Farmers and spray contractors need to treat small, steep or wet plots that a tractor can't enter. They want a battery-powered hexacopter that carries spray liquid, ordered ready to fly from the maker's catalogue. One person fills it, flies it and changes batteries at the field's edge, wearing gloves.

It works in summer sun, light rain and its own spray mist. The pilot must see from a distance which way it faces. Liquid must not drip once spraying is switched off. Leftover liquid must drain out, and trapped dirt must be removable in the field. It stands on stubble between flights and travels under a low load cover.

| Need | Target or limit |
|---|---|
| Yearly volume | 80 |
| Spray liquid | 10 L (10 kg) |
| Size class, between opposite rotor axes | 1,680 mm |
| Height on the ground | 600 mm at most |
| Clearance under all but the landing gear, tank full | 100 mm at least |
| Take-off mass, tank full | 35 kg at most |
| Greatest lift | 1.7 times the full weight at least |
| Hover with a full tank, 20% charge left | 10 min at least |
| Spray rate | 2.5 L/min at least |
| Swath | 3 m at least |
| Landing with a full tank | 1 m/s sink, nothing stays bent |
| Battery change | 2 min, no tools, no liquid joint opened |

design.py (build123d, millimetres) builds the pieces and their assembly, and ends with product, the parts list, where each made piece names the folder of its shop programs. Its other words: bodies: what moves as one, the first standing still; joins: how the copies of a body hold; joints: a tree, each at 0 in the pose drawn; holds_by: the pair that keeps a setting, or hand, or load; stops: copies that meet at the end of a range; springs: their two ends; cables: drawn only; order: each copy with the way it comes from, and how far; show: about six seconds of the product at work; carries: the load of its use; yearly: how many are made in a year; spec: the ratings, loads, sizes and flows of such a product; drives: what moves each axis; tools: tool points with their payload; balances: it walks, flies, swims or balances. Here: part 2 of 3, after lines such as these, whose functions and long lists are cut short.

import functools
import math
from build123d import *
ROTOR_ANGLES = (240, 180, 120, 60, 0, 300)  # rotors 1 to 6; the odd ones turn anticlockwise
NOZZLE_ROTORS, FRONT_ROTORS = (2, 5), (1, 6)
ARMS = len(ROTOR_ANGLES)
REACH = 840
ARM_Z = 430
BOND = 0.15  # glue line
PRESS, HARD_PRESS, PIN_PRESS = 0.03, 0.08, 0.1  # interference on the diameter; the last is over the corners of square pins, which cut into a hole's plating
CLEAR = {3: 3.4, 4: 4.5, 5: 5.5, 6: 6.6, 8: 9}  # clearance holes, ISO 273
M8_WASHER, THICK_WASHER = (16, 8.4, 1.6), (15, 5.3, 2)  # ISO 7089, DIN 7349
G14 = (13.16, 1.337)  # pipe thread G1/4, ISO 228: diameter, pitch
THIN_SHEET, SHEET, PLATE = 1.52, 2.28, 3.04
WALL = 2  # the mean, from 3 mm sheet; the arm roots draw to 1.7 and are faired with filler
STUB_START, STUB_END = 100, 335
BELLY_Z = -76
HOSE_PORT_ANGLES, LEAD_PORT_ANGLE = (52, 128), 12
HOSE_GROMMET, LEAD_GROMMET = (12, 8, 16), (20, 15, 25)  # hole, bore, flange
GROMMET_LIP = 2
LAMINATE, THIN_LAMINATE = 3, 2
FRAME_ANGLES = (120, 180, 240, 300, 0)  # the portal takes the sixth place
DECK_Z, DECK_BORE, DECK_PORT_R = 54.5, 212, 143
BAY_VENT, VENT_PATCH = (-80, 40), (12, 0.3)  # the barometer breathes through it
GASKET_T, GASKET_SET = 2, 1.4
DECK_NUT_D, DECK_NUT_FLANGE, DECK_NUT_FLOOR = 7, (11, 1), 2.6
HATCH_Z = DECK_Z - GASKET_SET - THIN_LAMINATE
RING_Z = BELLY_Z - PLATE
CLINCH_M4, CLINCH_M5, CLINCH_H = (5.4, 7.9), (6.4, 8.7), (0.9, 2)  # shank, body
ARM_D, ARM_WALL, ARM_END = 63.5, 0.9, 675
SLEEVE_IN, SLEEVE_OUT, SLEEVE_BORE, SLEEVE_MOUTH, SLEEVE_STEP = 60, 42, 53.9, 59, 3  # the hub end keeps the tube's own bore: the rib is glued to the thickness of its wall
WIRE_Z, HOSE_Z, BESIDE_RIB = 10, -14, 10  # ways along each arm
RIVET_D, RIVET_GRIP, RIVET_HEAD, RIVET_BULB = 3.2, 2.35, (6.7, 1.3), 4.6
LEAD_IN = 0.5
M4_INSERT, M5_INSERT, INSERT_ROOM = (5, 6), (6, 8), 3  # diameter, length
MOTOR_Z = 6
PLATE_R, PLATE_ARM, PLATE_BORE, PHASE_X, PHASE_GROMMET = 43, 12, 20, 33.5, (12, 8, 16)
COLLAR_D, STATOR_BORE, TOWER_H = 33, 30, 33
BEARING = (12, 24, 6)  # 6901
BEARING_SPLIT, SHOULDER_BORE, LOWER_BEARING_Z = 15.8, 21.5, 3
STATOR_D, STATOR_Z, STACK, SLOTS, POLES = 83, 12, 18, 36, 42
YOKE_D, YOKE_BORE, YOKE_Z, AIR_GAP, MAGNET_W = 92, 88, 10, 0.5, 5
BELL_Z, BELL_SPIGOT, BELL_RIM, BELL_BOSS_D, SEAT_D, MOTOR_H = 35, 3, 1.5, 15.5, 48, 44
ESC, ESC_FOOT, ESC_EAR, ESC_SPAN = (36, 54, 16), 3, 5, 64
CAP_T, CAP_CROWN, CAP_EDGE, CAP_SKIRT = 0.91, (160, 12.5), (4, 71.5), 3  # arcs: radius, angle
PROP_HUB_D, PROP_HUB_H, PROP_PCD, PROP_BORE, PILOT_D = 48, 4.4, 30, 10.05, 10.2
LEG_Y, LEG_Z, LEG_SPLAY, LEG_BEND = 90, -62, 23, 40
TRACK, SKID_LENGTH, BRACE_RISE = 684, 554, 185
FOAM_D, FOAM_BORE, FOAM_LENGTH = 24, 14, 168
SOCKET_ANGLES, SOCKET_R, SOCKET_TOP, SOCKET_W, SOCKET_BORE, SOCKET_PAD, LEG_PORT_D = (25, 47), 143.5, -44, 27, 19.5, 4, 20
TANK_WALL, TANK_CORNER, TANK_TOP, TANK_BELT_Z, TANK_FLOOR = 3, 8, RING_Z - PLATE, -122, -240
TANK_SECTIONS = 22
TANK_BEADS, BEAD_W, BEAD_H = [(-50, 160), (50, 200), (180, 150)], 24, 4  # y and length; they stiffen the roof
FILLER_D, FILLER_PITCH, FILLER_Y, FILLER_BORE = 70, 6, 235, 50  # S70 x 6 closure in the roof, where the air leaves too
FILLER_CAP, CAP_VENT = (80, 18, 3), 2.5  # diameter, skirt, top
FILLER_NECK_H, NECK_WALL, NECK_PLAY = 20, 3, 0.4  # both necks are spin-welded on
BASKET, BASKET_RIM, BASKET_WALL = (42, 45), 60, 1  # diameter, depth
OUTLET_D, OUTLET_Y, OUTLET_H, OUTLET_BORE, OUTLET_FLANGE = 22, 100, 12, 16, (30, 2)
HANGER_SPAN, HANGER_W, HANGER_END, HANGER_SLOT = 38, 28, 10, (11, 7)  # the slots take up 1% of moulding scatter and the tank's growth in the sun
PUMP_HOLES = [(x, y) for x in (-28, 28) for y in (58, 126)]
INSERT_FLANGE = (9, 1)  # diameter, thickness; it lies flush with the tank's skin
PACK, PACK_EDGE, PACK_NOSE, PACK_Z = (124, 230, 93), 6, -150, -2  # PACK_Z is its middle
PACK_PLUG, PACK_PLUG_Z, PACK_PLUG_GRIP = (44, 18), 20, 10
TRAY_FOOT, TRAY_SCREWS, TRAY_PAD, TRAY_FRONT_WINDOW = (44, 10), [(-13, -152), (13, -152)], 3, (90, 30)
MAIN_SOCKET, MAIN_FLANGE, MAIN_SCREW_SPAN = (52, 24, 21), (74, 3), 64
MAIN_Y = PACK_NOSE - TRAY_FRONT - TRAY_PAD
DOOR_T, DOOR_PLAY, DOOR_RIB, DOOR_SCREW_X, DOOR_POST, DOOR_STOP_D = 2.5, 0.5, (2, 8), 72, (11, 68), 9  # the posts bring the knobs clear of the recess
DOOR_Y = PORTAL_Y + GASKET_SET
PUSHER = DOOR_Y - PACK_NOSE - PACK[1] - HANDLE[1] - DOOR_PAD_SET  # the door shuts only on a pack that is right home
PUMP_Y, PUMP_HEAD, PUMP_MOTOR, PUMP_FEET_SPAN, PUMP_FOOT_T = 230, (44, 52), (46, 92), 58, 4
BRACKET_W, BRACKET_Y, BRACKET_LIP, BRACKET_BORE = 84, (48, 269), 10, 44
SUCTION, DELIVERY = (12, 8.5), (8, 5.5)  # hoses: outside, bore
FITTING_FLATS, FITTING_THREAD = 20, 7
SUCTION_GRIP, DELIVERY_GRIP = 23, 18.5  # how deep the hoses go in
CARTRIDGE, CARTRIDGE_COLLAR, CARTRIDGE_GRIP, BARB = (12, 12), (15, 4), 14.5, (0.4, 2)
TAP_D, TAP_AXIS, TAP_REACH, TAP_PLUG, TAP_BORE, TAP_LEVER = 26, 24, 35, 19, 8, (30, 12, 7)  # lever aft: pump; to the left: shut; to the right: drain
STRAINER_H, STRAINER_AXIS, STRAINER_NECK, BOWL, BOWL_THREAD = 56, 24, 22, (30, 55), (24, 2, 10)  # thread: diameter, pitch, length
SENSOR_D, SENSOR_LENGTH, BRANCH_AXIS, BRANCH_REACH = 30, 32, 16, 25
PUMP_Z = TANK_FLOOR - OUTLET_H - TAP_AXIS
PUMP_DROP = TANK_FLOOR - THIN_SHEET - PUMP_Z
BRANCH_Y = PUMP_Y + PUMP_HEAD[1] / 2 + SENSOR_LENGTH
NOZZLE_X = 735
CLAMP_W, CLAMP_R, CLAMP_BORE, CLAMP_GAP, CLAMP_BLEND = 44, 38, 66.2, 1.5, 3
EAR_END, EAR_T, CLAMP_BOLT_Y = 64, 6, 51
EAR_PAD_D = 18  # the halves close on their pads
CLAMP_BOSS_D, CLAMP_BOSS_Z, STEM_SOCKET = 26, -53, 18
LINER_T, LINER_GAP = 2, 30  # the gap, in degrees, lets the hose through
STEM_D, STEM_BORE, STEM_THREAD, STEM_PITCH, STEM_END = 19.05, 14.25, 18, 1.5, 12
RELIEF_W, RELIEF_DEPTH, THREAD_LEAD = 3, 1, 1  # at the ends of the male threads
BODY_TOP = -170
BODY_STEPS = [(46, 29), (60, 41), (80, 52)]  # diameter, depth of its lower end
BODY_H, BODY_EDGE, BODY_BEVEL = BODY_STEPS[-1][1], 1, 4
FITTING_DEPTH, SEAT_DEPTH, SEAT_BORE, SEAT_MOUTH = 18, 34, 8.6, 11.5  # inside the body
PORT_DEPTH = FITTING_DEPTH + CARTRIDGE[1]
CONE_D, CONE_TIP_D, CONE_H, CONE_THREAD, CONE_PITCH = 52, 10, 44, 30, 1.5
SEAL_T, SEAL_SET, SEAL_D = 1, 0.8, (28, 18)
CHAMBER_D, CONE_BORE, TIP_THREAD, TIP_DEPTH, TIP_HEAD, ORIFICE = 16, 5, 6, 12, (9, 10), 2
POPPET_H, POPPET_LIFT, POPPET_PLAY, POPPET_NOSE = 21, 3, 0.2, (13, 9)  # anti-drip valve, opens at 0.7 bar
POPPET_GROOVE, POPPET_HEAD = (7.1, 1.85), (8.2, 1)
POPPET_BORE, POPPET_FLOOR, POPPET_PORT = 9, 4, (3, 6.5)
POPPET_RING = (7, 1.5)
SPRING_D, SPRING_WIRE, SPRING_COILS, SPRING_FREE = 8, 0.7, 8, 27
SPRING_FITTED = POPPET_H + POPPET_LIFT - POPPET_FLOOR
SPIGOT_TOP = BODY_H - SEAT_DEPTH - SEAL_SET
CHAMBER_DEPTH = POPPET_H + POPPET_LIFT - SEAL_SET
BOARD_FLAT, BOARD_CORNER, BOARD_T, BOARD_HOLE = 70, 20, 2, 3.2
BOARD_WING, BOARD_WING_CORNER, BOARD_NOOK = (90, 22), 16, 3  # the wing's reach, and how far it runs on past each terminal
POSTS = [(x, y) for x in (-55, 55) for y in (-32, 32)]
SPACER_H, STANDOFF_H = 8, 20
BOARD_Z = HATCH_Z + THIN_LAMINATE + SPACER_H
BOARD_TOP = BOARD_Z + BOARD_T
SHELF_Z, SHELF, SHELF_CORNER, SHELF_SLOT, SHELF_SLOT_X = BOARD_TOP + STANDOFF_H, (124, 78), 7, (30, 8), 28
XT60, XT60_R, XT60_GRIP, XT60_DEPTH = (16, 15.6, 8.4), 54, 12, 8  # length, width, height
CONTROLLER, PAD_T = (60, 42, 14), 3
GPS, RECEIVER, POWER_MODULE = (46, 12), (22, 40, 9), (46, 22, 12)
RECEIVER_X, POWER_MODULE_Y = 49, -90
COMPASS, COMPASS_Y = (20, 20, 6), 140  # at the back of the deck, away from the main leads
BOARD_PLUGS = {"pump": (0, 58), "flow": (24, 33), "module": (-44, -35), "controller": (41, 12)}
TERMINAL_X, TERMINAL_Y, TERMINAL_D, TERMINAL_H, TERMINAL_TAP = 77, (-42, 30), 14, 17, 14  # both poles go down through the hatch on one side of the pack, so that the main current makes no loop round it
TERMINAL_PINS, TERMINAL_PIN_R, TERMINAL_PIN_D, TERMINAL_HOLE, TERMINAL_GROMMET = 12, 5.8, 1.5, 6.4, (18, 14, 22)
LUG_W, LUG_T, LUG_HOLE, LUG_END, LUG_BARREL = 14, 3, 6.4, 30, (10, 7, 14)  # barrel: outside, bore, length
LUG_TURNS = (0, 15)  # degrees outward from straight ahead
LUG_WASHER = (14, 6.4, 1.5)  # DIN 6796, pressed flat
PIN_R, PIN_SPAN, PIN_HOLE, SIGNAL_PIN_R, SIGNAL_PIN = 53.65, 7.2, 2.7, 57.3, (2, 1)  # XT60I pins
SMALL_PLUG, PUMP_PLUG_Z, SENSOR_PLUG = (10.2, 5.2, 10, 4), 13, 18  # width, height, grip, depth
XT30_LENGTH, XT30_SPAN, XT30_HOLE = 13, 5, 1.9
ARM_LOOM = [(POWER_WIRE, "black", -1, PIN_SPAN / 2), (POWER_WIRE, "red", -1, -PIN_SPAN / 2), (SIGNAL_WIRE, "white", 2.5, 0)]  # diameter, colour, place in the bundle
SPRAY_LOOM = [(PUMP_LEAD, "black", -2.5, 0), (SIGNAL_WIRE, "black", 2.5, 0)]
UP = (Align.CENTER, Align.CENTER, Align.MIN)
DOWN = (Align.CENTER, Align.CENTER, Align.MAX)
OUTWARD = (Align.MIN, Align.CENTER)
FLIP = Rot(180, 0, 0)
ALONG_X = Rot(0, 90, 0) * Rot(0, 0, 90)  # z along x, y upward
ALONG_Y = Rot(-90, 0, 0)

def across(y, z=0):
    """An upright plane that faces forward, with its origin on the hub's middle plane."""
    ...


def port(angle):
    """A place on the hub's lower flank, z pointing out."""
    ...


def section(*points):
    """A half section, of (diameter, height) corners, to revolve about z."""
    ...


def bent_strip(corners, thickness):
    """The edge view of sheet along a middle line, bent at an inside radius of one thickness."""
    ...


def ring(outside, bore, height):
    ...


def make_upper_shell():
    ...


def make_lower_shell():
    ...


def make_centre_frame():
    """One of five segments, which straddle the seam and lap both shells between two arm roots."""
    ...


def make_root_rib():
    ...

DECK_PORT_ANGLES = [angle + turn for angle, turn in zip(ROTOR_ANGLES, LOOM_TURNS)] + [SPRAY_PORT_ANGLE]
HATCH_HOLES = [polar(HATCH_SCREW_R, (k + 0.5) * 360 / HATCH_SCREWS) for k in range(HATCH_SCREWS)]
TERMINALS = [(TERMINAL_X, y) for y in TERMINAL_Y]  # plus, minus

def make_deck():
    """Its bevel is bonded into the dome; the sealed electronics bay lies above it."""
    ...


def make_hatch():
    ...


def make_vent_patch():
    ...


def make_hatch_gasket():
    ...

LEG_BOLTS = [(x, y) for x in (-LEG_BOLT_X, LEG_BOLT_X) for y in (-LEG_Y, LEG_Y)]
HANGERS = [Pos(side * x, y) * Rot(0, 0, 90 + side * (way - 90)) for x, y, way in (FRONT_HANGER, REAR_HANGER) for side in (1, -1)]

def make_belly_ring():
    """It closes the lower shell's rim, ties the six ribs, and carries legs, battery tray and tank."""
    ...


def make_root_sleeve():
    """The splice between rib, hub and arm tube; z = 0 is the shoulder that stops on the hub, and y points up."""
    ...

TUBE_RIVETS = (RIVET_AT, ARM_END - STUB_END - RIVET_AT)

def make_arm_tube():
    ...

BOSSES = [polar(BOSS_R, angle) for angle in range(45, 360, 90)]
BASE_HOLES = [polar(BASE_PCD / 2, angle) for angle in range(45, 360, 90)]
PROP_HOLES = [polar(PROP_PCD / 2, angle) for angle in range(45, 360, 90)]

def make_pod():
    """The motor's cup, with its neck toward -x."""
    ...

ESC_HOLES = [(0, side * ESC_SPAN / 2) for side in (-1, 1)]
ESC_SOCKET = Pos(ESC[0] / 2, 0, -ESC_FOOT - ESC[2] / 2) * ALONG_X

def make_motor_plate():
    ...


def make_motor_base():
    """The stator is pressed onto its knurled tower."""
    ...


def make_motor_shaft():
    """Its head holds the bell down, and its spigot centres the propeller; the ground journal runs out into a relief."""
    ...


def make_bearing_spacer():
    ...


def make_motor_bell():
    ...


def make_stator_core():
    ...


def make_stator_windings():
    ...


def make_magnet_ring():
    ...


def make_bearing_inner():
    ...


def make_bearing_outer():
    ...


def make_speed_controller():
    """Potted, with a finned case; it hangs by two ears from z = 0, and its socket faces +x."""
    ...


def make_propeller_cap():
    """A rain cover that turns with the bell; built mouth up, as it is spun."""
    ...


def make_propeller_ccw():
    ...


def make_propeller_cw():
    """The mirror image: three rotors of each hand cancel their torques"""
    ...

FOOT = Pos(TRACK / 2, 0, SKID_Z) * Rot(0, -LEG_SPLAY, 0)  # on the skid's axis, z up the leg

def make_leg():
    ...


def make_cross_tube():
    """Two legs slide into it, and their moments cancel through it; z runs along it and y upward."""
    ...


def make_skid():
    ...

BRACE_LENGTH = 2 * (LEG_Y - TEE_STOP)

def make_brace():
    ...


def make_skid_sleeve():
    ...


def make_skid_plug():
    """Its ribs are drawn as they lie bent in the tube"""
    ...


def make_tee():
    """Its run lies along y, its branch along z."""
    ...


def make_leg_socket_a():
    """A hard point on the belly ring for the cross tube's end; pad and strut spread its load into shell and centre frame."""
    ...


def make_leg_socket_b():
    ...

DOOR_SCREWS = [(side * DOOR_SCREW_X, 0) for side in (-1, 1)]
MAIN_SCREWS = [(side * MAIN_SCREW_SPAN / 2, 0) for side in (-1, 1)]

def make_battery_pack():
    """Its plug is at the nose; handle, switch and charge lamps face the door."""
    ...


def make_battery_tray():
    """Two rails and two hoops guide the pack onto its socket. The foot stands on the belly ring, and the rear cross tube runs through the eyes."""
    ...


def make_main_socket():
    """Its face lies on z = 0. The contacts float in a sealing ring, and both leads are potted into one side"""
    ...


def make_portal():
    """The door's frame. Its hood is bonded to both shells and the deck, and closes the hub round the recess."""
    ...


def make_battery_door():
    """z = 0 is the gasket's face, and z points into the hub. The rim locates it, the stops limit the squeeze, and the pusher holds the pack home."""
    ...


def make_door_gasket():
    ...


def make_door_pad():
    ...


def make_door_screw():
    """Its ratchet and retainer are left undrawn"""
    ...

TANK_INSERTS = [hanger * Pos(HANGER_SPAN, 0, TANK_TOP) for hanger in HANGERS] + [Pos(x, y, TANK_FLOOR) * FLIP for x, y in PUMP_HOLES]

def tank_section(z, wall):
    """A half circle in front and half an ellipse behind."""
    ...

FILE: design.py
@functools.cache
def tank_skin(wall=0):
    """Bowl, sump and tail with the blind sockets for the inserts, as a solid."""
    top, floor = TANK_TOP - wall, TANK_FLOOR + wall
    sections = [tank_section(top + (floor - top) * k / (TANK_SECTIONS - 1), wall) for k in range(TANK_SECTIONS)]
    with BuildPart() as socket:
        with Locations((0, 0, 1)):
            Cylinder(M5_INSERT[0] / 2 + wall, M5_INSERT[1] + 2 + wall, align=DOWN)
            Cylinder(INSERT_FLANGE[0] / 2 + wall, INSERT_FLANGE[1] + 1 + wall, align=DOWN)
        if wall:
            fillet(socket.edges().filter_by(GeomType.CIRCLE).sort_by(Axis.Z)[0], wall)
    with BuildPart() as skin:
        loft(sections)
        fillet(skin.faces().sort_by(Axis.Z)[-1].edges(), TANK_CORNER - wall)
        with BuildSketch(Plane.XY.offset(top)):
            for y, length in TANK_BEADS:
                with Locations((0, y)):
                    SlotOverall(length - wall, BEAD_W - wall)
        extrude(amount=BEAD_H, taper=45)
        with Locations(*TANK_INSERTS):
            add(socket.part, mode=Mode.SUBTRACT)
    return skin.part


def make_tank():
    outside, inside = tank_skin(), tank_skin(TANK_WALL)
    with BuildPart() as tank:
        add(outside)
        add(inside, mode=Mode.SUBTRACT)
        for place, bore in (((0, FILLER_Y, TANK_TOP), FILLER_BORE), ((0, OUTLET_Y, TANK_FLOOR), OUTLET_BORE)):
            with Locations(place):
                Cylinder(bore / 2, 3 * TANK_WALL, mode=Mode.SUBTRACT)
    return tank.part


def make_filler_neck():
    pilot, wide = FILLER_BORE - NECK_PLAY, FILLER_D - 2 * NECK_WALL
    bore = pilot - 2 * NECK_WALL
    with BuildPart() as neck:
        revolve(section((bore, -TANK_WALL), (pilot, -TANK_WALL), (pilot, 0), (FILLER_D, 0), (FILLER_D, FILLER_NECK_H), (wide, FILLER_NECK_H), (wide, NECK_WALL), (bore, NECK_WALL)), Axis.Z)
    return neck.part


def make_filler_basket():
    """It hangs by its rim in the neck; the mesh in its windows is left undrawn"""
    (d, depth), t = BASKET, BASKET_WALL
    with BuildPart() as basket:
        revolve(section((0, -depth), (d, -depth), (d, 0), (BASKET_RIM, 0), (BASKET_RIM, t), (d - 2 * t, t), (d - 2 * t, t - depth), (0, t - depth)), Axis.Z)
        with Locations((0, 0, -depth / 2)), PolarLocations(d / 2, 6):
            Box(d / 4, 0.4 * d, depth - 6 * t, mode=Mode.SUBTRACT)
    return basket.part


def make_filler_cap():
    """Air passes its vent both ways; the splash valve under the vent is left undrawn"""
    diameter, skirt, top = FILLER_CAP
    with BuildPart() as cap:
        with Locations((0, 0, top)):
            Cylinder(diameter / 2, skirt + top, align=DOWN)
            fillet(cap.edges().filter_by(GeomType.CIRCLE).sort_by(Axis.Z)[-1], top)
            with PolarLocations(diameter / 2 + 0.5, 24):
                Cylinder(2, skirt + top, align=DOWN, mode=Mode.SUBTRACT)
        Cylinder(FILLER_D / 2, skirt, align=DOWN, mode=Mode.SUBTRACT)
        Hole(CAP_VENT / 2)
    return cap.part


def make_outlet_neck():
    (flange, flange_t), pilot, tapped_to = OUTLET_FLANGE, OUTLET_BORE - NECK_PLAY, FITTING_THREAD + 2 - OUTLET_H
    with BuildPart() as neck:
        revolve(section((SUCTION[1], TANK_WALL), (pilot, TANK_WALL), (pilot, 0), (flange, 0), (flange, -flange_t), (OUTLET_D, -flange_t), (OUTLET_D, -OUTLET_H), (G14[0], -OUTLET_H), (G14[0], tapped_to), (SUCTION[1], tapped_to)), Axis.Z)
    return neck.part


def make_tank_bracket():
    """A strap: it swivels on the tank's screw, and its slot takes the screw in the belly ring."""
    with BuildPart() as bracket:
        with BuildSketch():
            with Locations((HANGER_SPAN / 2, 0)):
                RectangleRounded(HANGER_SPAN + 2 * HANGER_END, HANGER_W, HANGER_END)
            SlotOverall(*HANGER_SLOT, mode=Mode.SUBTRACT)
            with Locations((HANGER_SPAN, 0)):
                Circle(CLEAR[5] / 2, mode=Mode.SUBTRACT)
        extrude(amount=PLATE)
    return bracket.part


PUMP_FEET = [(x * PUMP_FEET_SPAN / 2, y * PUMP_FEET_SPAN / 2) for x in (-1, 1) for y in (-1, 1)]
PUMP_NUTS = [(x, PUMP_Y + y) for x, y in PUMP_FEET]
BRACKET_HOLES = [(*hole, CLEAR[6]) for hole in PUMP_HOLES] + [(*hole, CLINCH_M4[0]) for hole in PUMP_NUTS] + [(0, y, BRACKET_BORE) for y in (OUTLET_Y, (OUTLET_Y + PUMP_Y) / 2, PUMP_Y)]


def make_pump_bracket():
    side, middle = BRACKET_W / 2 + THIN_SHEET / 2, -THIN_SHEET / 2
    with BuildPart() as bracket:
        extrude(Plane.XZ.offset(-BRACKET_Y[0]) * bent_strip([(-side, -BRACKET_LIP), (-side, middle), (side, middle), (side, -BRACKET_LIP)], THIN_SHEET), BRACKET_Y[1] - BRACKET_Y[0], dir=(0, 1, 0))
        for x, y, d in BRACKET_HOLES:
            with Locations((x, y)):
                Hole(d / 2)
    return bracket.part


def pump_rotor(play):
    """Eccentric, shaft and armature along z."""
    end = PUMP_MOTOR[1]
    with BuildPart() as rotor:
        revolve(section((0, 11 - play), (6 + play, 11 - play), (6 + play, 32 - play), (30 + 5 * play, 32 - play), (30 + 5 * play, end - 12 + play), (6 + play, end - 12 + play), (6 + play, end + play), (0, end + play)), Axis.Z)
        with Locations((0 if play else 1.5, 0, 17)):
            Cylinder(11 if play else 8, 6 + 2 * play)
    return rotor.part


PUMP_SOCKET = Pos(PUMP_MOTOR[1], 0, PUMP_PLUG_Z) * Rot(0, 90, 0) * Rot(0, 0, 90)
SENSOR_SOCKET = Pos(SENSOR_D / 2, 0, SENSOR_PLUG) * Rot(0, 90, 0)


def small_socket():
    width, height, _, depth = SMALL_PLUG
    return extrude(keyed(width - 2, height - 2), -depth, mode=Mode.PRIVATE)


def make_pump_case():
    """The shaft lies along x, and the two ports along y."""
    length, width = PUMP_HEAD
    with BuildPart() as case:
        Box(length, width, width)
        fillet(case.edges().filter_by(Axis.X), 8)
        with BuildSketch(Plane.YZ):
            Circle(PUMP_MOTOR[0] / 2)
        extrude(amount=PUMP_MOTOR[1])
        with Locations((0, 0, PUMP_DROP)):
            Box(PUMP_FEET_SPAN + 12, PUMP_FEET_SPAN + 12, PUMP_FOOT_T, align=DOWN)
            Box(length, PUMP_FEET_SPAN / 2, PUMP_DROP - 18, align=DOWN)
        with Locations(*[(x, y, PUMP_DROP) for x, y in PUMP_FEET]):
            Cylinder(CLEAR[4] / 2, PUMP_FOOT_T, align=DOWN, mode=Mode.SUBTRACT)
        Cylinder(SUCTION[1] / 2, width, rotation=(90, 0, 0), mode=Mode.SUBTRACT)
        with Locations((0, -width / 2), (0, width / 2)):
            Cylinder(G14[0] / 2, 20, rotation=(90, 0, 0), mode=Mode.SUBTRACT)
        with Locations(Rot(0, 90, 0)):
            add(pump_rotor(0.1), mode=Mode.SUBTRACT)
        with Locations(PUMP_SOCKET):
            add(small_socket(), mode=Mode.SUBTRACT)
    return case.part


def make_pump_shaft():
    return pump_rotor(0)


def threaded_stub(flats):
    """A fitting's hexagon on z = 0 with its G1/4 thread below."""
    with BuildPart() as stub:
        with BuildSketch():
            RegularPolygon(flats / 2, 6, major_radius=False)
        extrude(amount=5)
        Cylinder(G14[0] / 2, FITTING_THREAD, align=DOWN)
    return stub.part


def tap_plug(play):
    """The plug and its stem, with z = 0 at the side ports."""
    top = TAP_BORE - play
    with BuildPart() as plug:
        Cylinder(TAP_PLUG / 2 - play, 2 * top)
        Cylinder(TAP_BORE / 2 - play, TAP_D / 2 + 1, align=UP)
    return plug.part


def make_tap_body():
    """It screws up into the tank: z points down, x to the pump's hose and y to the drain's spigot."""
    plug = tap_plug(0)
    with BuildPart() as body:
        add(threaded_stub(FITTING_FLATS))
        with Locations((0, 0, 5)):
            Cylinder(TAP_D / 2, TAP_AXIS + TAP_D / 2 - 5, align=UP)
        Cylinder(TAP_BORE / 2, 2 * TAP_AXIS, mode=Mode.SUBTRACT)
        for way, outside, hose in ((Rot(0, 90, 0), FITTING_FLATS, SUCTION[0]), (Rot(-90, 0, 0), SUCTION[0], TAP_BORE + 1)):
            with Locations(Pos(0, 0, TAP_AXIS) * way):
                Cylinder(outside / 2, TAP_REACH, align=UP)
                with Locations((0, 0, TAP_REACH)):
                    CounterBoreHole(TAP_BORE / 2, hose / 2, SUCTION_GRIP, TAP_REACH)
        with Locations((0, 0, TAP_AXIS)):
            add(plug, mode=Mode.SUBTRACT)
    return body.part


def make_tap_plug():
    """An L-ported ball with its lever; the ball is drawn as a cylinder without its seats"""
    (length, width, height), blank = TAP_LEVER, tap_plug(0.05)
    with BuildPart() as plug:
        add(blank)
        with BuildSketch(Plane.XY.offset(TAP_D / 2 + 0.5)):
            SlotCenterPoint((length / 2, 0), (length, 0), width)
        extrude(amount=height)
        with Locations(FLIP, Rot(0, 90, 0)), Locations((0, 0, -TAP_BORE / 4)):
            Cylinder(TAP_BORE / 2 - 0.1, TAP_PLUG, align=UP, mode=Mode.SUBTRACT)
    return plug.part


BOWL_AT = Pos(STRAINER_NECK, 0, STRAINER_AXIS) * Rot(0, 90, 0)


def make_strainer():
    """The head: it screws into the pump's inlet and takes the hose; both its passages open into the bowl."""
    (d, _, length), step = BOWL_THREAD, 5
    with BuildPart() as head:
        add(threaded_stub(FITTING_FLATS))
        Cylinder(FITTING_FLATS / 2 - 0.1, STRAINER_H, align=UP)
        with Locations(BOWL_AT):
            Cylinder(BOWL[0] / 2, STRAINER_NECK + FITTING_FLATS / 2, align=DOWN)
            Cylinder(d / 2, length, align=DOWN, mode=Mode.SUBTRACT)
        with Locations((0, 0, STRAINER_H)):
            CounterBoreHole(SUCTION[1] / 2, SUCTION[0] / 2, SUCTION_GRIP, STRAINER_H - STRAINER_AXIS - 1)
        with Locations((0, 0, STRAINER_AXIS - 1)):
            Cylinder(SUCTION[1] / 2, STRAINER_H, align=DOWN, mode=Mode.SUBTRACT)
        with Locations(*[Pos(0, 0, STRAINER_AXIS + way * step) * Rot(0, 90, 0) for way in (-1, 1)]):
            Cylinder(3.5, STRAINER_NECK, align=UP, mode=Mode.SUBTRACT)
    return head.part


def make_strainer_bowl():
    """It unscrews by hand with the tap shut. Its seal and mesh thimble are left undrawn"""
    (outside, height), (d, _, length) = BOWL, BOWL_THREAD
    with BuildPart() as bowl:
        revolve(section((d - 5, 1 - length), (d, 1 - length), (d, 0), (outside, 0), (outside, height), (0, height), (0, height - 3), (d, height - 3), (d, 3), (d - 5, 3)), Axis.Z)
        with Locations((0, 0, height)), PolarLocations(outside / 2 + 1, 8):
            Cylinder(2, height / 2, align=DOWN, mode=Mode.SUBTRACT)
    return bowl.part


def make_hose_cartridge():
    """Two barbs bite into the body's bore; its collet and both its O-rings are left undrawn"""
    (bore, depth), (collar, collar_h), (height, pitch) = CARTRIDGE, CARTRIDGE_COLLAR, BARB
    d = bore + HARD_PRESS
    barbs = [corner for k in (1, 2) for corner in ((d - 2 * height, -k * pitch), (d, -k * pitch), (d, -(k + 0.5) * pitch))]
    with BuildPart() as cartridge:
        revolve(section((0, collar_h), (collar, collar_h), (collar, 0), (d, 0), *barbs, (d, LEAD_IN - depth), (d - 2 * LEAD_IN, -depth), (0, -depth)), Axis.Z)
        with Locations((0, 0, collar_h)):
            CounterBoreHole(DELIVERY[1] / 2, DELIVERY[0] / 2, CARTRIDGE_GRIP)
    return cartridge.part


def make_branch_tee():
    """A swivelling G1/4 fitting whose two hose sockets lie square to its thread."""
    hose, bore = DELIVERY
    body = hose / 2 + 4.5
    with BuildPart() as fitting:
        add(threaded_stub(16))
        Cylinder(7.5, BRANCH_AXIS, align=UP)
        sockets = [Pos(0, 0, BRANCH_AXIS) * Rot(0, way * 90, 0) for way in (1, -1)]
        with Locations(*sockets):
            with Locations((0, 0, -body)):
                Cylinder(body, BRANCH_REACH + body - 3, align=UP)
            Cylinder(body - 2.5, BRANCH_REACH, align=UP)
        with Locations(*sockets), Locations((0, 0, BRANCH_REACH)):
            CounterBoreHole(bore / 2, hose / 2, DELIVERY_GRIP, BRANCH_REACH + bore / 2)
        with Locations((0, 0, BRANCH_AXIS)):
            Cylinder(bore / 2 - 0.1, 2 * BRANCH_AXIS, align=DOWN, mode=Mode.SUBTRACT)
    return fitting.part


def make_flow_sensor():
    with BuildPart() as sensor:
        add(threaded_stub(FITTING_FLATS))
        with Locations((0, 0, 5)):
            Cylinder(SENSOR_D / 2, SENSOR_LENGTH - 5, align=UP)
        with Locations((0, 0, SENSOR_LENGTH)):
            CounterBoreHole(SUCTION[1] / 2, G14[0] / 2, 10)
        with Locations(SENSOR_SOCKET):
            Box(SMALL_PLUG[0], SMALL_PLUG[1], SMALL_PLUG[3], align=DOWN)
            add(small_socket(), mode=Mode.SUBTRACT)
    return sensor.part


def make_suction_hose():
    return ring(*SUCTION, SUCTION_END - SUCTION_START)


SUCTION_START = OUTLET_Y + TAP_REACH - SUCTION_GRIP
SUCTION_END = PUMP_Y - PUMP_HEAD[1] / 2 - STRAINER_H + SUCTION_GRIP


def hose_way():
    """From the branch tee up through the flank, past the rib, along the arm and down the stem"""
    entry, tee_y, drop = port(HOSE_PORT_ANGLES[0]), BRANCH_Y + BRANCH_AXIS, 25
    outside, inside = (entry * Pos(0, 0, 6)).position, (entry * Pos(0, 0, -26)).position
    with BuildLine() as way:
        socket = Line((BRANCH_REACH - DELIVERY_GRIP, tee_y, PUMP_Z), (BRANCH_REACH + 4, tee_y, PUMP_Z))
        Spline(socket @ 1, (88, 270, -232), (130, 178, -125), outside, tangents=(socket % 1, (inside - outside).normalized()))
        hub = FilletPolyline(outside, inside, (134, 84, -18), (218, BESIDE_RIB, HOSE_Z), (STUB_END - SLEEVE_IN, BESIDE_RIB, HOSE_Z), radius=drop)
        arm = Spline(hub @ 1, (ARM_END, 0, HOSE_Z), tangents=((1, 0, 0), (1, 0, 0)))
        FilletPolyline(arm @ 1, (NOZZLE_X, 0, HOSE_Z), (NOZZLE_X, 0, BODY_TOP - FITTING_DEPTH + CARTRIDGE_COLLAR[1] - CARTRIDGE_GRIP), radius=drop)
    return way.wire()


def make_right_hose():
    way = hose_way()
    with BuildPart() as hose:
        with BuildSketch(Plane(way @ 0, z_dir=way % 0)):
            Circle(DELIVERY[0] / 2)
            Circle(DELIVERY[1] / 2, mode=Mode.SUBTRACT)
        sweep(path=way)
    return hose.part


def make_left_hose():
    with BuildPart() as hose:
        add(mirror(make_right_hose(), Plane.YZ, mode=Mode.PRIVATE))
    return hose.part


# Nozzles


def clamp_half():
    with BuildPart() as half:
        with BuildSketch(Plane.YZ) as profile:
            Circle(CLAMP_R)
            Rectangle(2 * EAR_END, CLAMP_GAP + 2 * EAR_T)
            fillet(profile.vertices().filter_by(lambda v: abs(v.X) < CLAMP_R), CLAMP_BLEND)
            Circle(CLAMP_BORE / 2, mode=Mode.SUBTRACT)
        extrude(amount=CLAMP_W / 2, both=True)
        split(bisect_by=Plane.XY.offset(CLAMP_GAP / 2))
        fillet(half.edges().filter_by(Axis.Z).filter_by(lambda e: abs(e.center().Y) > CLAMP_BOLT_Y), CLAMP_BLEND)
        with Locations((0, -CLAMP_BOLT_Y), (0, CLAMP_BOLT_Y)):
            Cylinder(EAR_PAD_D / 2, CLAMP_GAP, align=UP)
            Hole(CLEAR[8] / 2)
    return half.part


def make_upper_clamp():
    return clamp_half()


def make_lower_clamp():
    """Built boss up, like the upper half."""
    with BuildPart() as clamp:
        add(clamp_half())
        with Locations((0, 0, -CLAMP_BOSS_Z)):
            Cylinder(CLAMP_BOSS_D / 2, -CLAMP_BOSS_Z - CLAMP_BORE / 2, align=DOWN)
            chamfer(clamp.edges().filter_by(GeomType.CIRCLE).sort_by(Axis.Z)[-1], 2)
            CounterBoreHole(STEM_BORE / 2, STEM_D / 2 + BOND, STEM_SOCKET)
    return clamp.part


def make_clamp_liner():
    """Closed-cell foam, which the shut clamp squeezes by a third."""
    with BuildPart() as liner:
        with BuildSketch(Plane.XZ.rotated((0, 0, LINER_GAP / 2))), Locations((ARM_D / 2, 0)):
            Rectangle(LINER_T, CLAMP_W, align=OUTWARD)
        revolve(axis=Axis.Z, revolution_arc=360 - LINER_GAP)
    return liner.part


STEM_LENGTH = CLAMP_BOSS_Z - BODY_TOP


def threaded_spigot(d, length):
    """From its chamfered tip down to its relief at the shoulder, as (diameter, height)."""
    root = d - 2 * RELIEF_DEPTH
    return [(d - 2 * THREAD_LEAD, length), (d, length - THREAD_LEAD), (d, RELIEF_W), (root, RELIEF_W), (root, 0)]


def make_stem():
    """Its top is bonded into the clamp, and the body screws onto its foot."""
    top, foot = STEM_LENGTH + STEM_SOCKET, [(d, -z) for d, z in threaded_spigot(STEM_THREAD, STEM_END)]
    with BuildPart() as stem:
        revolve(section((STEM_BORE, top), (STEM_D - 2 * LEAD_IN, top), (STEM_D, top - LEAD_IN), (STEM_D, 0), *reversed(foot), (STEM_BORE, -STEM_END)), Axis.Z)
    return stem.part


def body_outline():
    """The nozzle body's outside from the top down, as (diameter, height)."""
    (neck, neck_end), (step, step_end), (flange, _) = BODY_STEPS
    c, b = BODY_EDGE, BODY_BEVEL
    return [(neck - 2 * c, 0), (neck, -c), (neck, -neck_end), (step - 2 * c, -neck_end), (step, -neck_end - c), (step, -step_end), (flange - 2 * c, -step_end - c), (flange, -step_end - 2 * c), (flange, b - BODY_H), (flange - 2 * b, -BODY_H)]


def make_nozzle_body():
    """From the top: the stem's thread, the cartridge's bore, the valve's 90 degree seat and the cone's thread."""
    relief, throat = STEM_THREAD - STEM_PITCH, (SEAT_MOUTH - SEAT_BORE) / 2 - SEAT_DEPTH
    with BuildPart() as body:
        revolve(section(*body_outline(), (CONE_THREAD, -BODY_H), (CONE_THREAD, -SEAT_DEPTH), (SEAT_MOUTH, -SEAT_DEPTH), (SEAT_BORE, throat), (SEAT_BORE, -PORT_DEPTH), (CARTRIDGE[0], -PORT_DEPTH),
                        (CARTRIDGE[0], -FITTING_DEPTH), (relief, -FITTING_DEPTH), (relief, 3 - FITTING_DEPTH), (STEM_THREAD, 3 - FITTING_DEPTH), (STEM_THREAD, 0)), Axis.Z)
    return body.part


def make_nozzle_cone():
    """z = 0 is the shoulder that seats on the body."""
    floor, tapped = SPIGOT_TOP - CHAMBER_DEPTH, TIP_DEPTH + 2 - CONE_H
    with BuildPart() as cone:
        revolve(section((CHAMBER_D, SPIGOT_TOP - LEAD_IN), (CHAMBER_D + 2 * LEAD_IN, SPIGOT_TOP), *threaded_spigot(CONE_THREAD, SPIGOT_TOP), (CONE_D, 0), (CONE_D, -BODY_EDGE), (CONE_TIP_D, -CONE_H), (TIP_THREAD, -CONE_H), (TIP_THREAD, tapped), (CONE_BORE, tapped),
                        (CONE_BORE, floor), (CHAMBER_D, floor)), Axis.Z)
    return cone.part


def make_nozzle_seal():
    return ring(*SEAL_D, SEAL_T)


def make_poppet():
    """z = 0 is the shoulder behind the O-ring's groove; the liquid passes the cross hole and the bore."""
    (groove, groove_w), (head, head_h), (nose, nose_h), skirt = POPPET_GROOVE, POPPET_HEAD, POPPET_NOSE, CHAMBER_D - POPPET_PLAY
    top = groove_w + head_h
    with BuildPart() as poppet:
        revolve(section((0, top), (head - 2 * LEAD_IN, top), (head, top - LEAD_IN), (head, groove_w), (groove, groove_w), (groove, 0), (nose, 0), (nose, -nose_h), (skirt - 2 * LEAD_IN, -nose_h),
                        (skirt, -nose_h - LEAD_IN), (skirt, -POPPET_H), (POPPET_BORE, -POPPET_H), (POPPET_BORE, -POPPET_FLOOR), (0, -POPPET_FLOOR)), Axis.Z)
        with Locations((0, 0, -POPPET_PORT[1])):
            Cylinder(POPPET_PORT[0] / 2, CHAMBER_D, rotation=(0, 90, 0), mode=Mode.SUBTRACT)
    return poppet.part


def make_poppet_ring():
    with BuildPart() as o_ring:
        Torus(sum(POPPET_RING) / 2, POPPET_RING[1] / 2)
    return o_ring.part


def make_valve_spring():
    """Drawn as the sleeve that its coils fill"""
    return ring(SPRING_D, SPRING_D - 2 * SPRING_WIRE, SPRING_FITTED)


def make_spray_tip():
    """Its swirl core is left undrawn"""
    with BuildPart() as tip:
        Cylinder(TIP_HEAD[0] / 2, TIP_HEAD[1], align=DOWN)
        fillet(tip.edges().filter_by(GeomType.CIRCLE).sort_by(Axis.Z)[0], 3)
        Cylinder(TIP_THREAD / 2, TIP_DEPTH, align=UP)
        with Locations((0, 0, TIP_DEPTH)):
            CounterBoreHole(ORIFICE / 2, 3.5 / 2, TIP_DEPTH + TIP_HEAD[1] - 1.5)
    return tip.part


# Avionics


def board_outline():
    with BuildSketch() as outline:
        RegularPolygon(BOARD_FLAT, ARMS, major_radius=False, rotation=180 / ARMS)
        fillet(outline.vertices(), BOARD_CORNER)
        sides = (TERMINAL_Y[0] - BOARD_WING[1], TERMINAL_Y[1] + BOARD_WING[1])
        with Locations((0, sum(sides) / 2)):
            RectangleRounded(BOARD_WING[0], sides[1] - sides[0], BOARD_WING_CORNER, align=OUTWARD)
        fillet(outline.vertices().filter_by(lambda v: 0 < v.X < BOARD_FLAT + 1 and min(abs(v.Y - y) for y in sides) < 0.01), BOARD_NOOK)
    return outline.sketch


def make_distribution_board():
    with BuildPart() as board:
        extrude(board_outline(), BOARD_T)
        with Locations(*POSTS):
            Hole(BOARD_HOLE / 2)
        with Locations(*TERMINALS):
            Hole(TERMINAL_HOLE / 2)
            with PolarLocations(TERMINAL_PIN_R, TERMINAL_PINS):
                Hole(TERMINAL_PIN_D / 2)
        with PolarLocations(PIN_R, ARMS), GridLocations(0, PIN_SPAN, 1, 2):
            Hole(PIN_HOLE / 2)
        with Locations(BOARD_PLUGS["pump"]), GridLocations(XT30_SPAN, 0, 2, 1):
            Hole(XT30_HOLE / 2)
        with BuildSketch(), PolarLocations(SIGNAL_PIN_R, ARMS):
            SlotOverall(*SIGNAL_PIN, rotation=90)
        extrude(amount=BOARD_T, mode=Mode.SUBTRACT)
    return board.part


def make_radio_shelf():
    with BuildPart() as shelf:
        with BuildSketch():
            RectangleRounded(*SHELF, SHELF_CORNER)
            with Locations((-SHELF_SLOT_X, 0), (SHELF_SLOT_X, 0)):
                SlotOverall(*SHELF_SLOT, rotation=90, mode=Mode.SUBTRACT)
            with Locations(*POSTS):
                Circle(CLEAR[3] / 2, mode=Mode.SUBTRACT)
        extrude(amount=THIN_LAMINATE)
    return shelf.part


def keyed(width, height):
    """A connector's face, with two corners cut so that it mates one way only."""
    with BuildSketch() as face:
        Rectangle(width, height)
        chamfer(face.vertices().group_by(Axis.X)[0], height / 4)
    return face.sketch


def socket_body(width, height, length, depth):
    with BuildPart() as body:
        Box(width, height, length, align=UP)
        extrude(Plane.XY.offset(length) * keyed(width - 2, height - 2), -depth, mode=Mode.SUBTRACT)
    return body.part


def plug_body(width, height, grip, depth):
    with BuildPart() as body:
        Box(width, height, grip, align=UP)
        fillet(body.edges().filter_by(Axis.Z), 1)
        extrude(keyed(width - 2 + PRESS, height - 2 + PRESS), -depth)
    return body.part


def make_motor_socket():
    return socket_body(XT60[1], XT60[2], XT60[0], XT60_DEPTH)


def make_motor_plug():
    return plug_body(XT60[1], XT60[2], XT60_GRIP, XT60_DEPTH)


def make_pump_socket():
    return socket_body(SMALL_PLUG[0], SMALL_PLUG[1], XT30_LENGTH, SMALL_PLUG[3])


def make_main_terminal():
    """It hangs from z = 0. Its pins take the current and the spanner's torque, so that the screw clamps metal only."""
    with BuildPart() as terminal:
        Cylinder(TERMINAL_D / 2, TERMINAL_H, align=DOWN)
        chamfer(terminal.edges().filter_by(GeomType.CIRCLE).sort_by(Axis.Z)[0], LEAD_IN)
        with BuildSketch(), PolarLocations(TERMINAL_PIN_R, TERMINAL_PINS):
            RegularPolygon((TERMINAL_PIN_D + PIN_PRESS) / 2, 4)
        extrude(amount=BOARD_T + 1)
        with Locations((0, 0, -TERMINAL_H)):
            Cylinder(6 / 2, TERMINAL_TAP, align=UP, mode=Mode.SUBTRACT)
    return terminal.part


def make_main_lug():
    """A tube lug whose lead leaves along x."""
    tube, bore, length = LUG_BARREL
    with BuildPart() as lug:
        with BuildSketch():
            Circle(LUG_W / 2)
            Rectangle(LUG_W / 2, LUG_W, align=OUTWARD)
            Circle(LUG_HOLE / 2, mode=Mode.SUBTRACT)
        extrude(amount=LUG_T)
        for x, width, height in ((LUG_W / 2, LUG_W, LUG_T), (LUG_END - length, tube, tube)):
            with BuildSketch(Plane.YZ.offset(x)), Locations((0, height / 2)):
                RectangleRounded(width, height, 0.45 * height)
        loft()
        with Locations(Pos(LUG_END, 0, tube / 2) * ALONG_X):
            Cylinder(tube / 2, length, align=DOWN)
            Cylinder(bore / 2, length, align=DOWN, mode=Mode.SUBTRACT)
    return lug.part


def make_lead_plug():
    return plug_body(*SMALL_PLUG)


def case(length, width, height):
    with BuildPart() as box:
        Box(length, width, height, align=UP)
        fillet(box.edges().filter_by(Axis.Z), 3)
        chamfer(box.faces().sort_by(Axis.Z)[-1].edges(), 1)
    return box.part


def make_flight_controller():
    return case(*CONTROLLER)


def make_receiver():
    return case(*RECEIVER)


def make_power_module():
    return case(*POWER_MODULE)


def make_compass():
    return case(*COMPASS)


def make_damping_pad():
    with BuildPart() as pad:
        with BuildSketch():
            RectangleRounded(CONTROLLER[0] - 4, CONTROLLER[1] - 4, 3)
        extrude(amount=PAD_T)
    return pad.part


def make_satellite_receiver():
    with BuildPart() as puck:
        Cylinder(GPS[0] / 2, GPS[1], align=UP)
        fillet(puck.edges().filter_by(GeomType.CIRCLE).sort_by(Axis.Z)[-1], 4)
    return puck.part


# Standard parts


def screw(d, length, head, head_h, key, domed):
    with BuildPart() as part:
        Cylinder(head / 2, head_h, align=UP)
        fillet(part.edges().filter_by(GeomType.CIRCLE).sort_by(Axis.Z)[-1], head_h * (0.8 if domed else 0.1))
        Cylinder(d / 2, length, align=DOWN)
        with BuildSketch(Plane.XY.offset(head_h)):
            RegularPolygon(key / 2, 6, major_radius=False)
        extrude(amount=-0.6 * head_h, mode=Mode.SUBTRACT)
    return part.part

def make_button_screw(d, length):
    """ISO 7380."""
    return screw(d, length, 1.9 * d, 0.55 * d, 2 + (d - 3) / 2, True)


def make_cap_screw(d, length):
    """ISO 4762."""
    return screw(d, length, 1.5 * d + 1, d, d - 1 if d > 3 else 2.5, False)


def hexagon(flats, bore, height):
    with BuildPart() as part:
        with BuildSketch():
            RegularPolygon(flats / 2, 6, major_radius=False, rotation=30)
            if bore:
                Circle(bore / 2, mode=Mode.SUBTRACT)
        extrude(amount=height)
    return part.part


def make_clamp_bolt():
    """DIN 6921, M8 x 25."""
    with BuildPart() as bolt:
        add(hexagon(13, 0, 8.1))
        revolve(section((0, -25), (6.5, -25), (8, -24), (8, 0), (18, 0), (18, 1.2), (12.8, 2.3), (0, 2.3)), Axis.Z)
    return bolt.part


def make_clamp_nut():
    """ISO 7040, M8."""
    with BuildPart() as nut:
        add(hexagon(13, 8, 6.8))
        add(ring(12.2, 8, 9.2))
    return nut.part


def make_washer(size):
    return ring(*size)


def make_blind_rivet():
    """As set, with what is left of its mandrel"""
    (head, crown), d, back = RIVET_HEAD, RIVET_D, -RIVET_GRIP
    with BuildPart() as rivet:
        revolve(section((0, crown), (d, crown), (head, crown / 3), (head, 0), (d, 0), (d, back), (RIVET_BULB, back - d / 4), (RIVET_BULB, back - d / 2), (d, back - d), (0, back - d)), Axis.Z)
    return rivet.part


def make_insert(d, size):
    with BuildPart() as insert:
        Cylinder(size[0] / 2, size[1], align=DOWN)
        Hole(d / 2)
    return insert.part


def make_tank_insert():
    """The brackets bear on its flange, so that their screws clamp metal only."""
    with BuildPart() as insert:
        Cylinder((M5_INSERT[0] + PRESS) / 2, M5_INSERT[1], align=DOWN)
        Cylinder(INSERT_FLANGE[0] / 2, INSERT_FLANGE[1], align=DOWN)
        Hole(5 / 2)
    return insert.part


def make_clinch_nut(d, size):
    with BuildPart() as nut:
        Cylinder(size[0] / 2, CLINCH_H[0], align=DOWN)
        Cylinder(size[1] / 2, CLINCH_H[1], align=UP)
        Hole(d / 2)
    return nut.part


def make_deck_nut():
    """Closed at the top; it stands proud of the deck and limits the gasket's squeeze."""
    with BuildPart() as nut:
        Cylinder(DECK_NUT_FLANGE[0] / 2, DECK_NUT_FLANGE[1], align=UP)
        Cylinder(DECK_NUT_D / 2, DECK_NUT_FLOOR + 1, align=UP)
        Cylinder(DECK_NUT_D / 2, LAMINATE + GASKET_SET, align=DOWN)
        with Locations((0, 0, DECK_NUT_FLOOR)):
            Cylinder(4 / 2, DECK_NUT_FLOOR + LAMINATE + GASKET_SET, align=DOWN, mode=Mode.SUBTRACT)
    return nut.part


def make_spacer():
    return ring(6, BOARD_HOLE, SPACER_H)


def make_standoff():
    return hexagon(5.5, 3, STANDOFF_H)


def make_grommet(size, panel):
    """Its tapered lip is pushed through the panel."""
    hole, bore, flange = size
    lip = hole + GROMMET_LIP
    with BuildPart() as grommet:
        revolve(section((bore, GROMMET_LIP), (flange - GROMMET_LIP, GROMMET_LIP), (flange, GROMMET_LIP / 2), (flange, 0), (hole, 0), (hole, -panel), (lip, -panel), (hole - 1, -panel - GROMMET_LIP), (bore, -panel - GROMMET_LIP)), Axis.Z)
    return grommet.part


def make_deck_grommet(loom):
    """A membrane closes it round its leads; the holes are drawn as the leads stretch them"""
    with BuildPart() as grommet:
        add(make_grommet(LEAD_GROMMET, THIN_LAMINATE))
        Cylinder(LEAD_GROMMET[0] / 2, THIN_LAMINATE, align=DOWN)
        for d, _, x, y in loom:
            with Locations((x, y)):
                Hole(d / 2)
    return grommet.part


# Places
HUB_AT = Pos(0, 0, ARM_Z)
ARMS_AT = [HUB_AT * Rot(0, 0, angle) for angle in ROTOR_ANGLES]
MOTORS_AT = [arm * Pos(REACH, 0, MOTOR_Z) for arm in ARMS_AT]
PROPS_AT = [motor * Pos(0, 0, MOTOR_H + CAP_T) * Rot(0, 0, 90) for motor in MOTORS_AT]
CLAMPS_AT = [ARMS_AT[rotor - 1] * Pos(NOZZLE_X, 0, 0) for rotor in NOZZLE_ROTORS]
NOZZLES_AT = [clamp * Pos(0, 0, BODY_TOP) for clamp in CLAMPS_AT]
SIDES_AT = [HUB_AT * Rot(0, 0, angle) for angle in (0, 180)]
HANGERS_AT = [HUB_AT * hanger for hanger in HANGERS]
SOCKETS_AT = [arm * Pos(XT60_R, 0, BOARD_TOP + XT60[2] / 2) * ALONG_X for arm in ARMS_AT]
MAIN_AT = HUB_AT * across(MAIN_Y, PACK_PLUG_Z).location
DOOR_AT = HUB_AT * across(DOOR_Y, PACK_Z).location
TAP_AT = HUB_AT * Pos(0, OUTLET_Y, TANK_FLOOR - OUTLET_H) * Rot(0, 0, 90) * FLIP
PUMP_AT = HUB_AT * Pos(0, PUMP_Y, PUMP_Z)
SENSOR_AT = PUMP_AT * Pos(0, PUMP_HEAD[1] / 2) * ALONG_Y
STRAINER_AT = PUMP_AT * Pos(0, -PUMP_HEAD[1] / 2) * Rot(90, 0, 0)
PORTS_AT = [HUB_AT * Rot(0, 0, angle) * Pos(DECK_PORT_R, 0, DECK_Z + THIN_LAMINATE) for angle in DECK_PORT_ANGLES]
TERMINALS_AT = [HUB_AT * Pos(x, y, BOARD_Z) for x, y in TERMINALS]
LUGS_AT = [terminal * Pos(0, 0, -TERMINAL_H) * Rot(0, 0, turn - 90) * FLIP for terminal, turn in zip(TERMINALS_AT, LUG_TURNS)]
XT30_AT = HUB_AT * Pos(*BOARD_PLUGS["pump"], BOARD_TOP + SMALL_PLUG[1] / 2) * ALONG_Y
BEARINGS_Z = (LOWER_BEARING_Z, TOWER_H - BEARING[2])
ENDS = (-1, 1)


def copies(piece, places):
    return [place * piece for place in places]


def at_holes(places, holes, z, turn=Location()):
    return [place * Pos(x, y, z) * turn for place in places for x, y in holes]


def raised(places, *heights):
    return [place * Pos(0, 0, z) for place in places for z in heights]


if __name__ == "__main__":
    arm_tube = make_arm_tube()
    tubes_at = {rotor: arm * Pos(STUB_END, 0, 0) * ALONG_X for rotor, arm in enumerate(ARMS_AT, 1)}
    skid_ends = [side * FOOT * Rot(-90 * end, 0, 0) for side in SIDES_AT for end in ENDS]
    clamp_bolts = [(0, end * CLAMP_BOLT_Y) for end in ENDS]
    assembly = Compound(children=[
        HUB_AT * make_lower_shell(),  # Lower shell-1
        HUB_AT * make_upper_shell(),  # Upper shell-1
        *copies(make_centre_frame(), [HUB_AT * Rot(0, 0, angle) for angle in FRAME_ANGLES]),  # Centre frame
        *copies(make_root_rib(), [arm * Pos(0, SHEET / 2) * Rot(90, 0, 0) for arm in ARMS_AT]),  # Root rib
        HUB_AT * make_portal(),  # Portal-1
        *copies(make_insert(5, M5_INSERT), at_holes([DOOR_AT], DOOR_SCREWS, GASKET_SET, FLIP)),  # Portal insert
        HUB_AT * Pos(0, 0, DECK_Z) * make_deck(),  # Deck-1
        *copies(make_deck_nut(), at_holes([HUB_AT], HATCH_HOLES, DECK_Z + LAMINATE)),  # Deck nut
        *copies(make_deck_grommet(ARM_LOOM), PORTS_AT[:ARMS]),  # Arm grommet
        PORTS_AT[-1] * make_deck_grommet(SPRAY_LOOM),  # Spray grommet-1
        HUB_AT * Pos(0, COMPASS_Y, DECK_Z + LAMINATE) * make_compass(),  # Compass-1
        HUB_AT * port(LEAD_PORT_ANGLE) * make_grommet(LEAD_GROMMET, WALL),  # Lead grommet-1
        *copies(make_grommet(HOSE_GROMMET, WALL), [HUB_AT * port(angle) for angle in HOSE_PORT_ANGLES]),  # Hose grommet
        HUB_AT * Pos(0, 0, RING_Z) * make_belly_ring(),  # Belly ring-1
        *copies(make_clinch_nut(5, CLINCH_M5), raised(HANGERS_AT, BELLY_Z)),  # Clinch nut
        *copies(make_root_sleeve(), tubes_at.values()),  # Root sleeve
        *copies(arm_tube, [place for rotor, place in tubes_at.items() if rotor in FRONT_ROTORS]),  # Front arm tube
        *copies(arm_tube, [place for rotor, place in tubes_at.items() if rotor not in FRONT_ROTORS]),  # Arm tube
        *copies(make_pod(), raised(MOTORS_AT, -MOTOR_Z)),  # Pod
        *copies(make_blind_rivet(), at_holes(ARMS_AT, [(STUB_END + z, 0) for z in TUBE_RIVETS], -ARM_D / 2, FLIP)),  # Blind rivet
        *copies(make_insert(4, M4_INSERT), at_holes(MOTORS_AT, BOSSES, -PLATE)),  # Pod insert
        *copies(make_motor_plate(), raised(MOTORS_AT, -PLATE)),  # Motor plate
        *copies(make_grommet(PHASE_GROMMET, PLATE), at_holes(MOTORS_AT, [(-PHASE_X, 0)], 0)),  # Phase grommet
        *copies(make_cap_screw(4, 8), at_holes(MOTORS_AT, BOSSES, 0)),  # Plate screw
        *copies(make_button_screw(4, 10), at_holes(MOTORS_AT, BASE_HOLES, -PLATE, FLIP)),  # Motor screw
        *copies(make_speed_controller(), raised(MOTORS_AT, -PLATE)),  # Speed controller
        *copies(make_motor_plug(), [place * ESC_SOCKET for place in raised(MOTORS_AT, -PLATE)]),  # Controller plug
        *copies(make_cap_screw(3, 8), at_holes(MOTORS_AT, ESC_HOLES, -PLATE - ESC_EAR, FLIP)),  # Controller screw
        *copies(make_motor_base(), MOTORS_AT),  # Motor base
        *copies(make_stator_core(), raised(MOTORS_AT, STATOR_Z)),  # Stator core
        *copies(make_stator_windings(), raised(MOTORS_AT, STATOR_Z)),  # Stator windings
        *copies(make_bearing_outer(), raised(MOTORS_AT, *BEARINGS_Z)),  # Bearing outer ring
        *copies(make_bearing_inner(), raised(MOTORS_AT, *BEARINGS_Z)),  # Bearing inner ring
        *copies(make_motor_shaft(), MOTORS_AT),  # Motor shaft
        *copies(make_bearing_spacer(), raised(MOTORS_AT, LOWER_BEARING_Z + BEARING[2])),  # Bearing spacer
        *copies(make_washer(THICK_WASHER), raised(MOTORS_AT, LOWER_BEARING_Z - THICK_WASHER[2])),  # End washer
        *copies(make_button_screw(5, 12), at_holes(MOTORS_AT, [(0, 0)], LOWER_BEARING_Z - THICK_WASHER[2], FLIP)),  # End screw
        *copies(make_motor_bell(), MOTORS_AT),  # Motor bell
        *copies(make_magnet_ring(), raised(MOTORS_AT, YOKE_Z)),  # Magnet ring
        *copies(make_propeller_cap(), at_holes(MOTORS_AT, [(0, 0)], MOTOR_H, FLIP)),  # Propeller cap
        *copies(make_propeller_ccw(), PROPS_AT[0::2]),  # Propeller CCW
        *copies(make_propeller_cw(), PROPS_AT[1::2]),  # Propeller CW
        *copies(make_button_screw(4, 12), at_holes(PROPS_AT, PROP_HOLES, PROP_HUB_H)),  # Propeller screw
        *copies(make_leg_socket_b(), SIDES_AT),  # Leg socket B
        *copies(make_leg_socket_a(), SIDES_AT),  # Leg socket A
        *copies(make_insert(4, M4_INSERT), at_holes(SIDES_AT, LEG_BOLTS[2:], SOCKET_TOP)),  # Socket insert
        *copies(make_button_screw(4, 35), at_holes(SIDES_AT, LEG_BOLTS[2:], RING_Z, FLIP)),  # Leg bolt
        *copies(make_cross_tube(), [HUB_AT * Pos(0, end * LEG_Y, LEG_Z) * ALONG_X for end in ENDS]),  # Cross tube
        *copies(make_leg(), [side * Pos(0, end * LEG_Y) for side in SIDES_AT for end in ENDS]),  # Leg
        *copies(make_tee(), [side * FOOT * Pos(0, end * LEG_Y) for side in SIDES_AT for end in ENDS]),  # Tee
        *copies(make_tee(), [side * FOOT * Pos(0, end * LEG_Y, BRACE_RISE) * Rot(90 * end, 0, 0) for side in SIDES_AT for end in ENDS]),  # Tee
        *copies(make_brace(), [side * FOOT * Pos(0, -BRACE_LENGTH / 2, BRACE_RISE) * ALONG_Y for side in SIDES_AT]),  # Brace
        *copies(make_skid(), [side * FOOT * Pos(0, -SKID_LENGTH / 2) * ALONG_Y for side in SIDES_AT]),  # Skid
        *copies(make_skid_sleeve(), raised(skid_ends, SKID_LENGTH / 2 - FOAM_LENGTH)),  # Skid sleeve
        *copies(make_skid_plug(), raised(skid_ends, SKID_LENGTH / 2)),  # Skid plug
        HUB_AT * Pos(0, 0, HATCH_Z) * make_hatch(),  # Hatch-1
        HUB_AT * Pos(*BAY_VENT, HATCH_Z + THIN_LAMINATE) * make_vent_patch(),  # Vent patch-1
        HUB_AT * Pos(0, 0, DECK_Z - GASKET_SET) * make_hatch_gasket(),  # Hatch gasket-1
        *copies(make_button_screw(4, 8), at_holes([HUB_AT], HATCH_HOLES, HATCH_Z, FLIP)),  # Hatch screw
        *copies(make_spacer(), at_holes([HUB_AT], POSTS, BOARD_Z - SPACER_H)),  # Spacer
        *copies(make_button_screw(3, 16), at_holes([HUB_AT], POSTS, HATCH_Z, FLIP)),  # Board screw
        HUB_AT * Pos(0, 0, BOARD_Z) * make_distribution_board(),  # Distribution board-1
        *copies(make_motor_socket(), SOCKETS_AT),  # Motor socket
        *copies(make_motor_plug(), raised(SOCKETS_AT, XT60[0])),  # Motor plug
        XT30_AT * make_pump_socket(),  # Pump socket-1
        XT30_AT * Pos(0, 0, XT30_LENGTH) * make_lead_plug(),  # Pump plug-1
        *copies(make_main_terminal(), TERMINALS_AT),  # Main terminal
        *copies(make_grommet(TERMINAL_GROMMET, THIN_LAMINATE), raised(TERMINALS_AT, -SPACER_H)),  # Main grommet
        *copies(make_main_lug(), LUGS_AT),  # Main lug
        *copies(make_washer(LUG_WASHER), raised(LUGS_AT, LUG_T)),  # Lug washer
        *copies(make_cap_screw(6, 16), raised(LUGS_AT, LUG_T + LUG_WASHER[2])),  # Lug screw
        HUB_AT * Pos(0, 0, BOARD_TOP) * make_damping_pad(),  # Damping pad-1
        HUB_AT * Pos(0, 0, BOARD_TOP + PAD_T) * make_flight_controller(),  # Flight controller-1
        *copies(make_standoff(), at_holes([HUB_AT], POSTS, BOARD_TOP)),  # Standoff
        HUB_AT * Pos(0, 0, SHELF_Z) * make_radio_shelf(),  # Radio shelf-1
        *copies(make_button_screw(3, 6), at_holes([HUB_AT], POSTS, SHELF_Z + THIN_LAMINATE)),  # Shelf screw
        HUB_AT * Pos(0, 0, SHELF_Z + THIN_LAMINATE) * make_satellite_receiver(),  # Satellite receiver-1
        HUB_AT * Pos(-RECEIVER_X, 0, SHELF_Z + THIN_LAMINATE) * make_receiver(),  # Receiver-1
        HUB_AT * Pos(0, POWER_MODULE_Y, HATCH_Z + THIN_LAMINATE) * make_power_module(),  # Power module-1
        HUB_AT * make_battery_tray(),  # Battery tray-1
        *copies(make_insert(4, M4_INSERT), at_holes([HUB_AT], TRAY_SCREWS, BELLY_Z, FLIP) + at_holes([MAIN_AT], MAIN_SCREWS, 0)),  # Tray insert
        *copies(make_button_screw(4, 10), at_holes([HUB_AT], TRAY_SCREWS, RING_Z, FLIP)),  # Tray screw
        MAIN_AT * make_main_socket(),  # Main socket-1
        *copies(make_button_screw(4, 8), at_holes([MAIN_AT], MAIN_SCREWS, MAIN_FLANGE[1])),  # Main socket screw
        HUB_AT * make_battery_pack(),  # Battery pack-1
        DOOR_AT * make_battery_door(),  # Battery door-1
        DOOR_AT * make_door_gasket(),  # Door gasket-1
        DOOR_AT * Pos(0, 0, PUSHER) * make_door_pad(),  # Door pad-1
        *copies(make_door_screw(), at_holes([DOOR_AT], DOOR_SCREWS, -DOOR_T - DOOR_POST[1], FLIP)),  # Door screw
        HUB_AT * make_tank(),  # Tank-1
        *copies(make_tank_insert(), [HUB_AT * place for place in TANK_INSERTS]),  # Tank insert
        HUB_AT * Pos(0, FILLER_Y, TANK_TOP) * make_filler_neck(),  # Filler neck-1
        HUB_AT * Pos(0, FILLER_Y, TANK_TOP + NECK_WALL) * make_filler_basket(),  # Filler basket-1
        HUB_AT * Pos(0, FILLER_Y, TANK_TOP + FILLER_NECK_H) * make_filler_cap(),  # Filler cap-1
        HUB_AT * Pos(0, OUTLET_Y, TANK_FLOOR) * make_outlet_neck(),  # Outlet neck-1
        TAP_AT * make_tap_body(),  # Tap body-1
        TAP_AT * Pos(0, 0, TAP_AXIS) * make_tap_plug(),  # Tap plug-1
        *copies(make_tank_bracket(), raised(HANGERS_AT, TANK_TOP)),  # Tank bracket
        *copies(make_washer(THICK_WASHER), raised(HANGERS_AT, TANK_TOP - THICK_WASHER[2])),  # Hanger washer
        *copies(make_button_screw(5, 12), at_holes(HANGERS_AT, [(0, 0)], TANK_TOP - THICK_WASHER[2], FLIP)),  # Hanger screw
        *copies(make_button_screw(5, 10), at_holes(HANGERS_AT, [(HANGER_SPAN, 0)], RING_Z) + at_holes([HUB_AT], PUMP_HOLES, TANK_FLOOR - THIN_SHEET, FLIP)),  # Tank screw
        HUB_AT * Pos(0, 0, TANK_FLOOR) * make_pump_bracket(),  # Pump bracket-1
        *copies(make_clinch_nut(4, CLINCH_M4), at_holes([HUB_AT], PUMP_NUTS, TANK_FLOOR)),  # Pump nut
        PUMP_AT * make_pump_case(),  # Pump case-1
        PUMP_AT * Rot(0, 90, 0) * make_pump_shaft(),  # Pump shaft-1
        *copies(make_button_screw(4, 10), at_holes([PUMP_AT], PUMP_FEET, PUMP_DROP - PUMP_FOOT_T, FLIP)),  # Pump screw
        STRAINER_AT * make_strainer(),  # Strainer-1
        STRAINER_AT * BOWL_AT * make_strainer_bowl(),  # Strainer bowl-1
        HUB_AT * Pos(0, SUCTION_START, PUMP_Z) * ALONG_Y * make_suction_hose(),  # Suction hose-1
        SENSOR_AT * make_flow_sensor(),  # Flow sensor-1
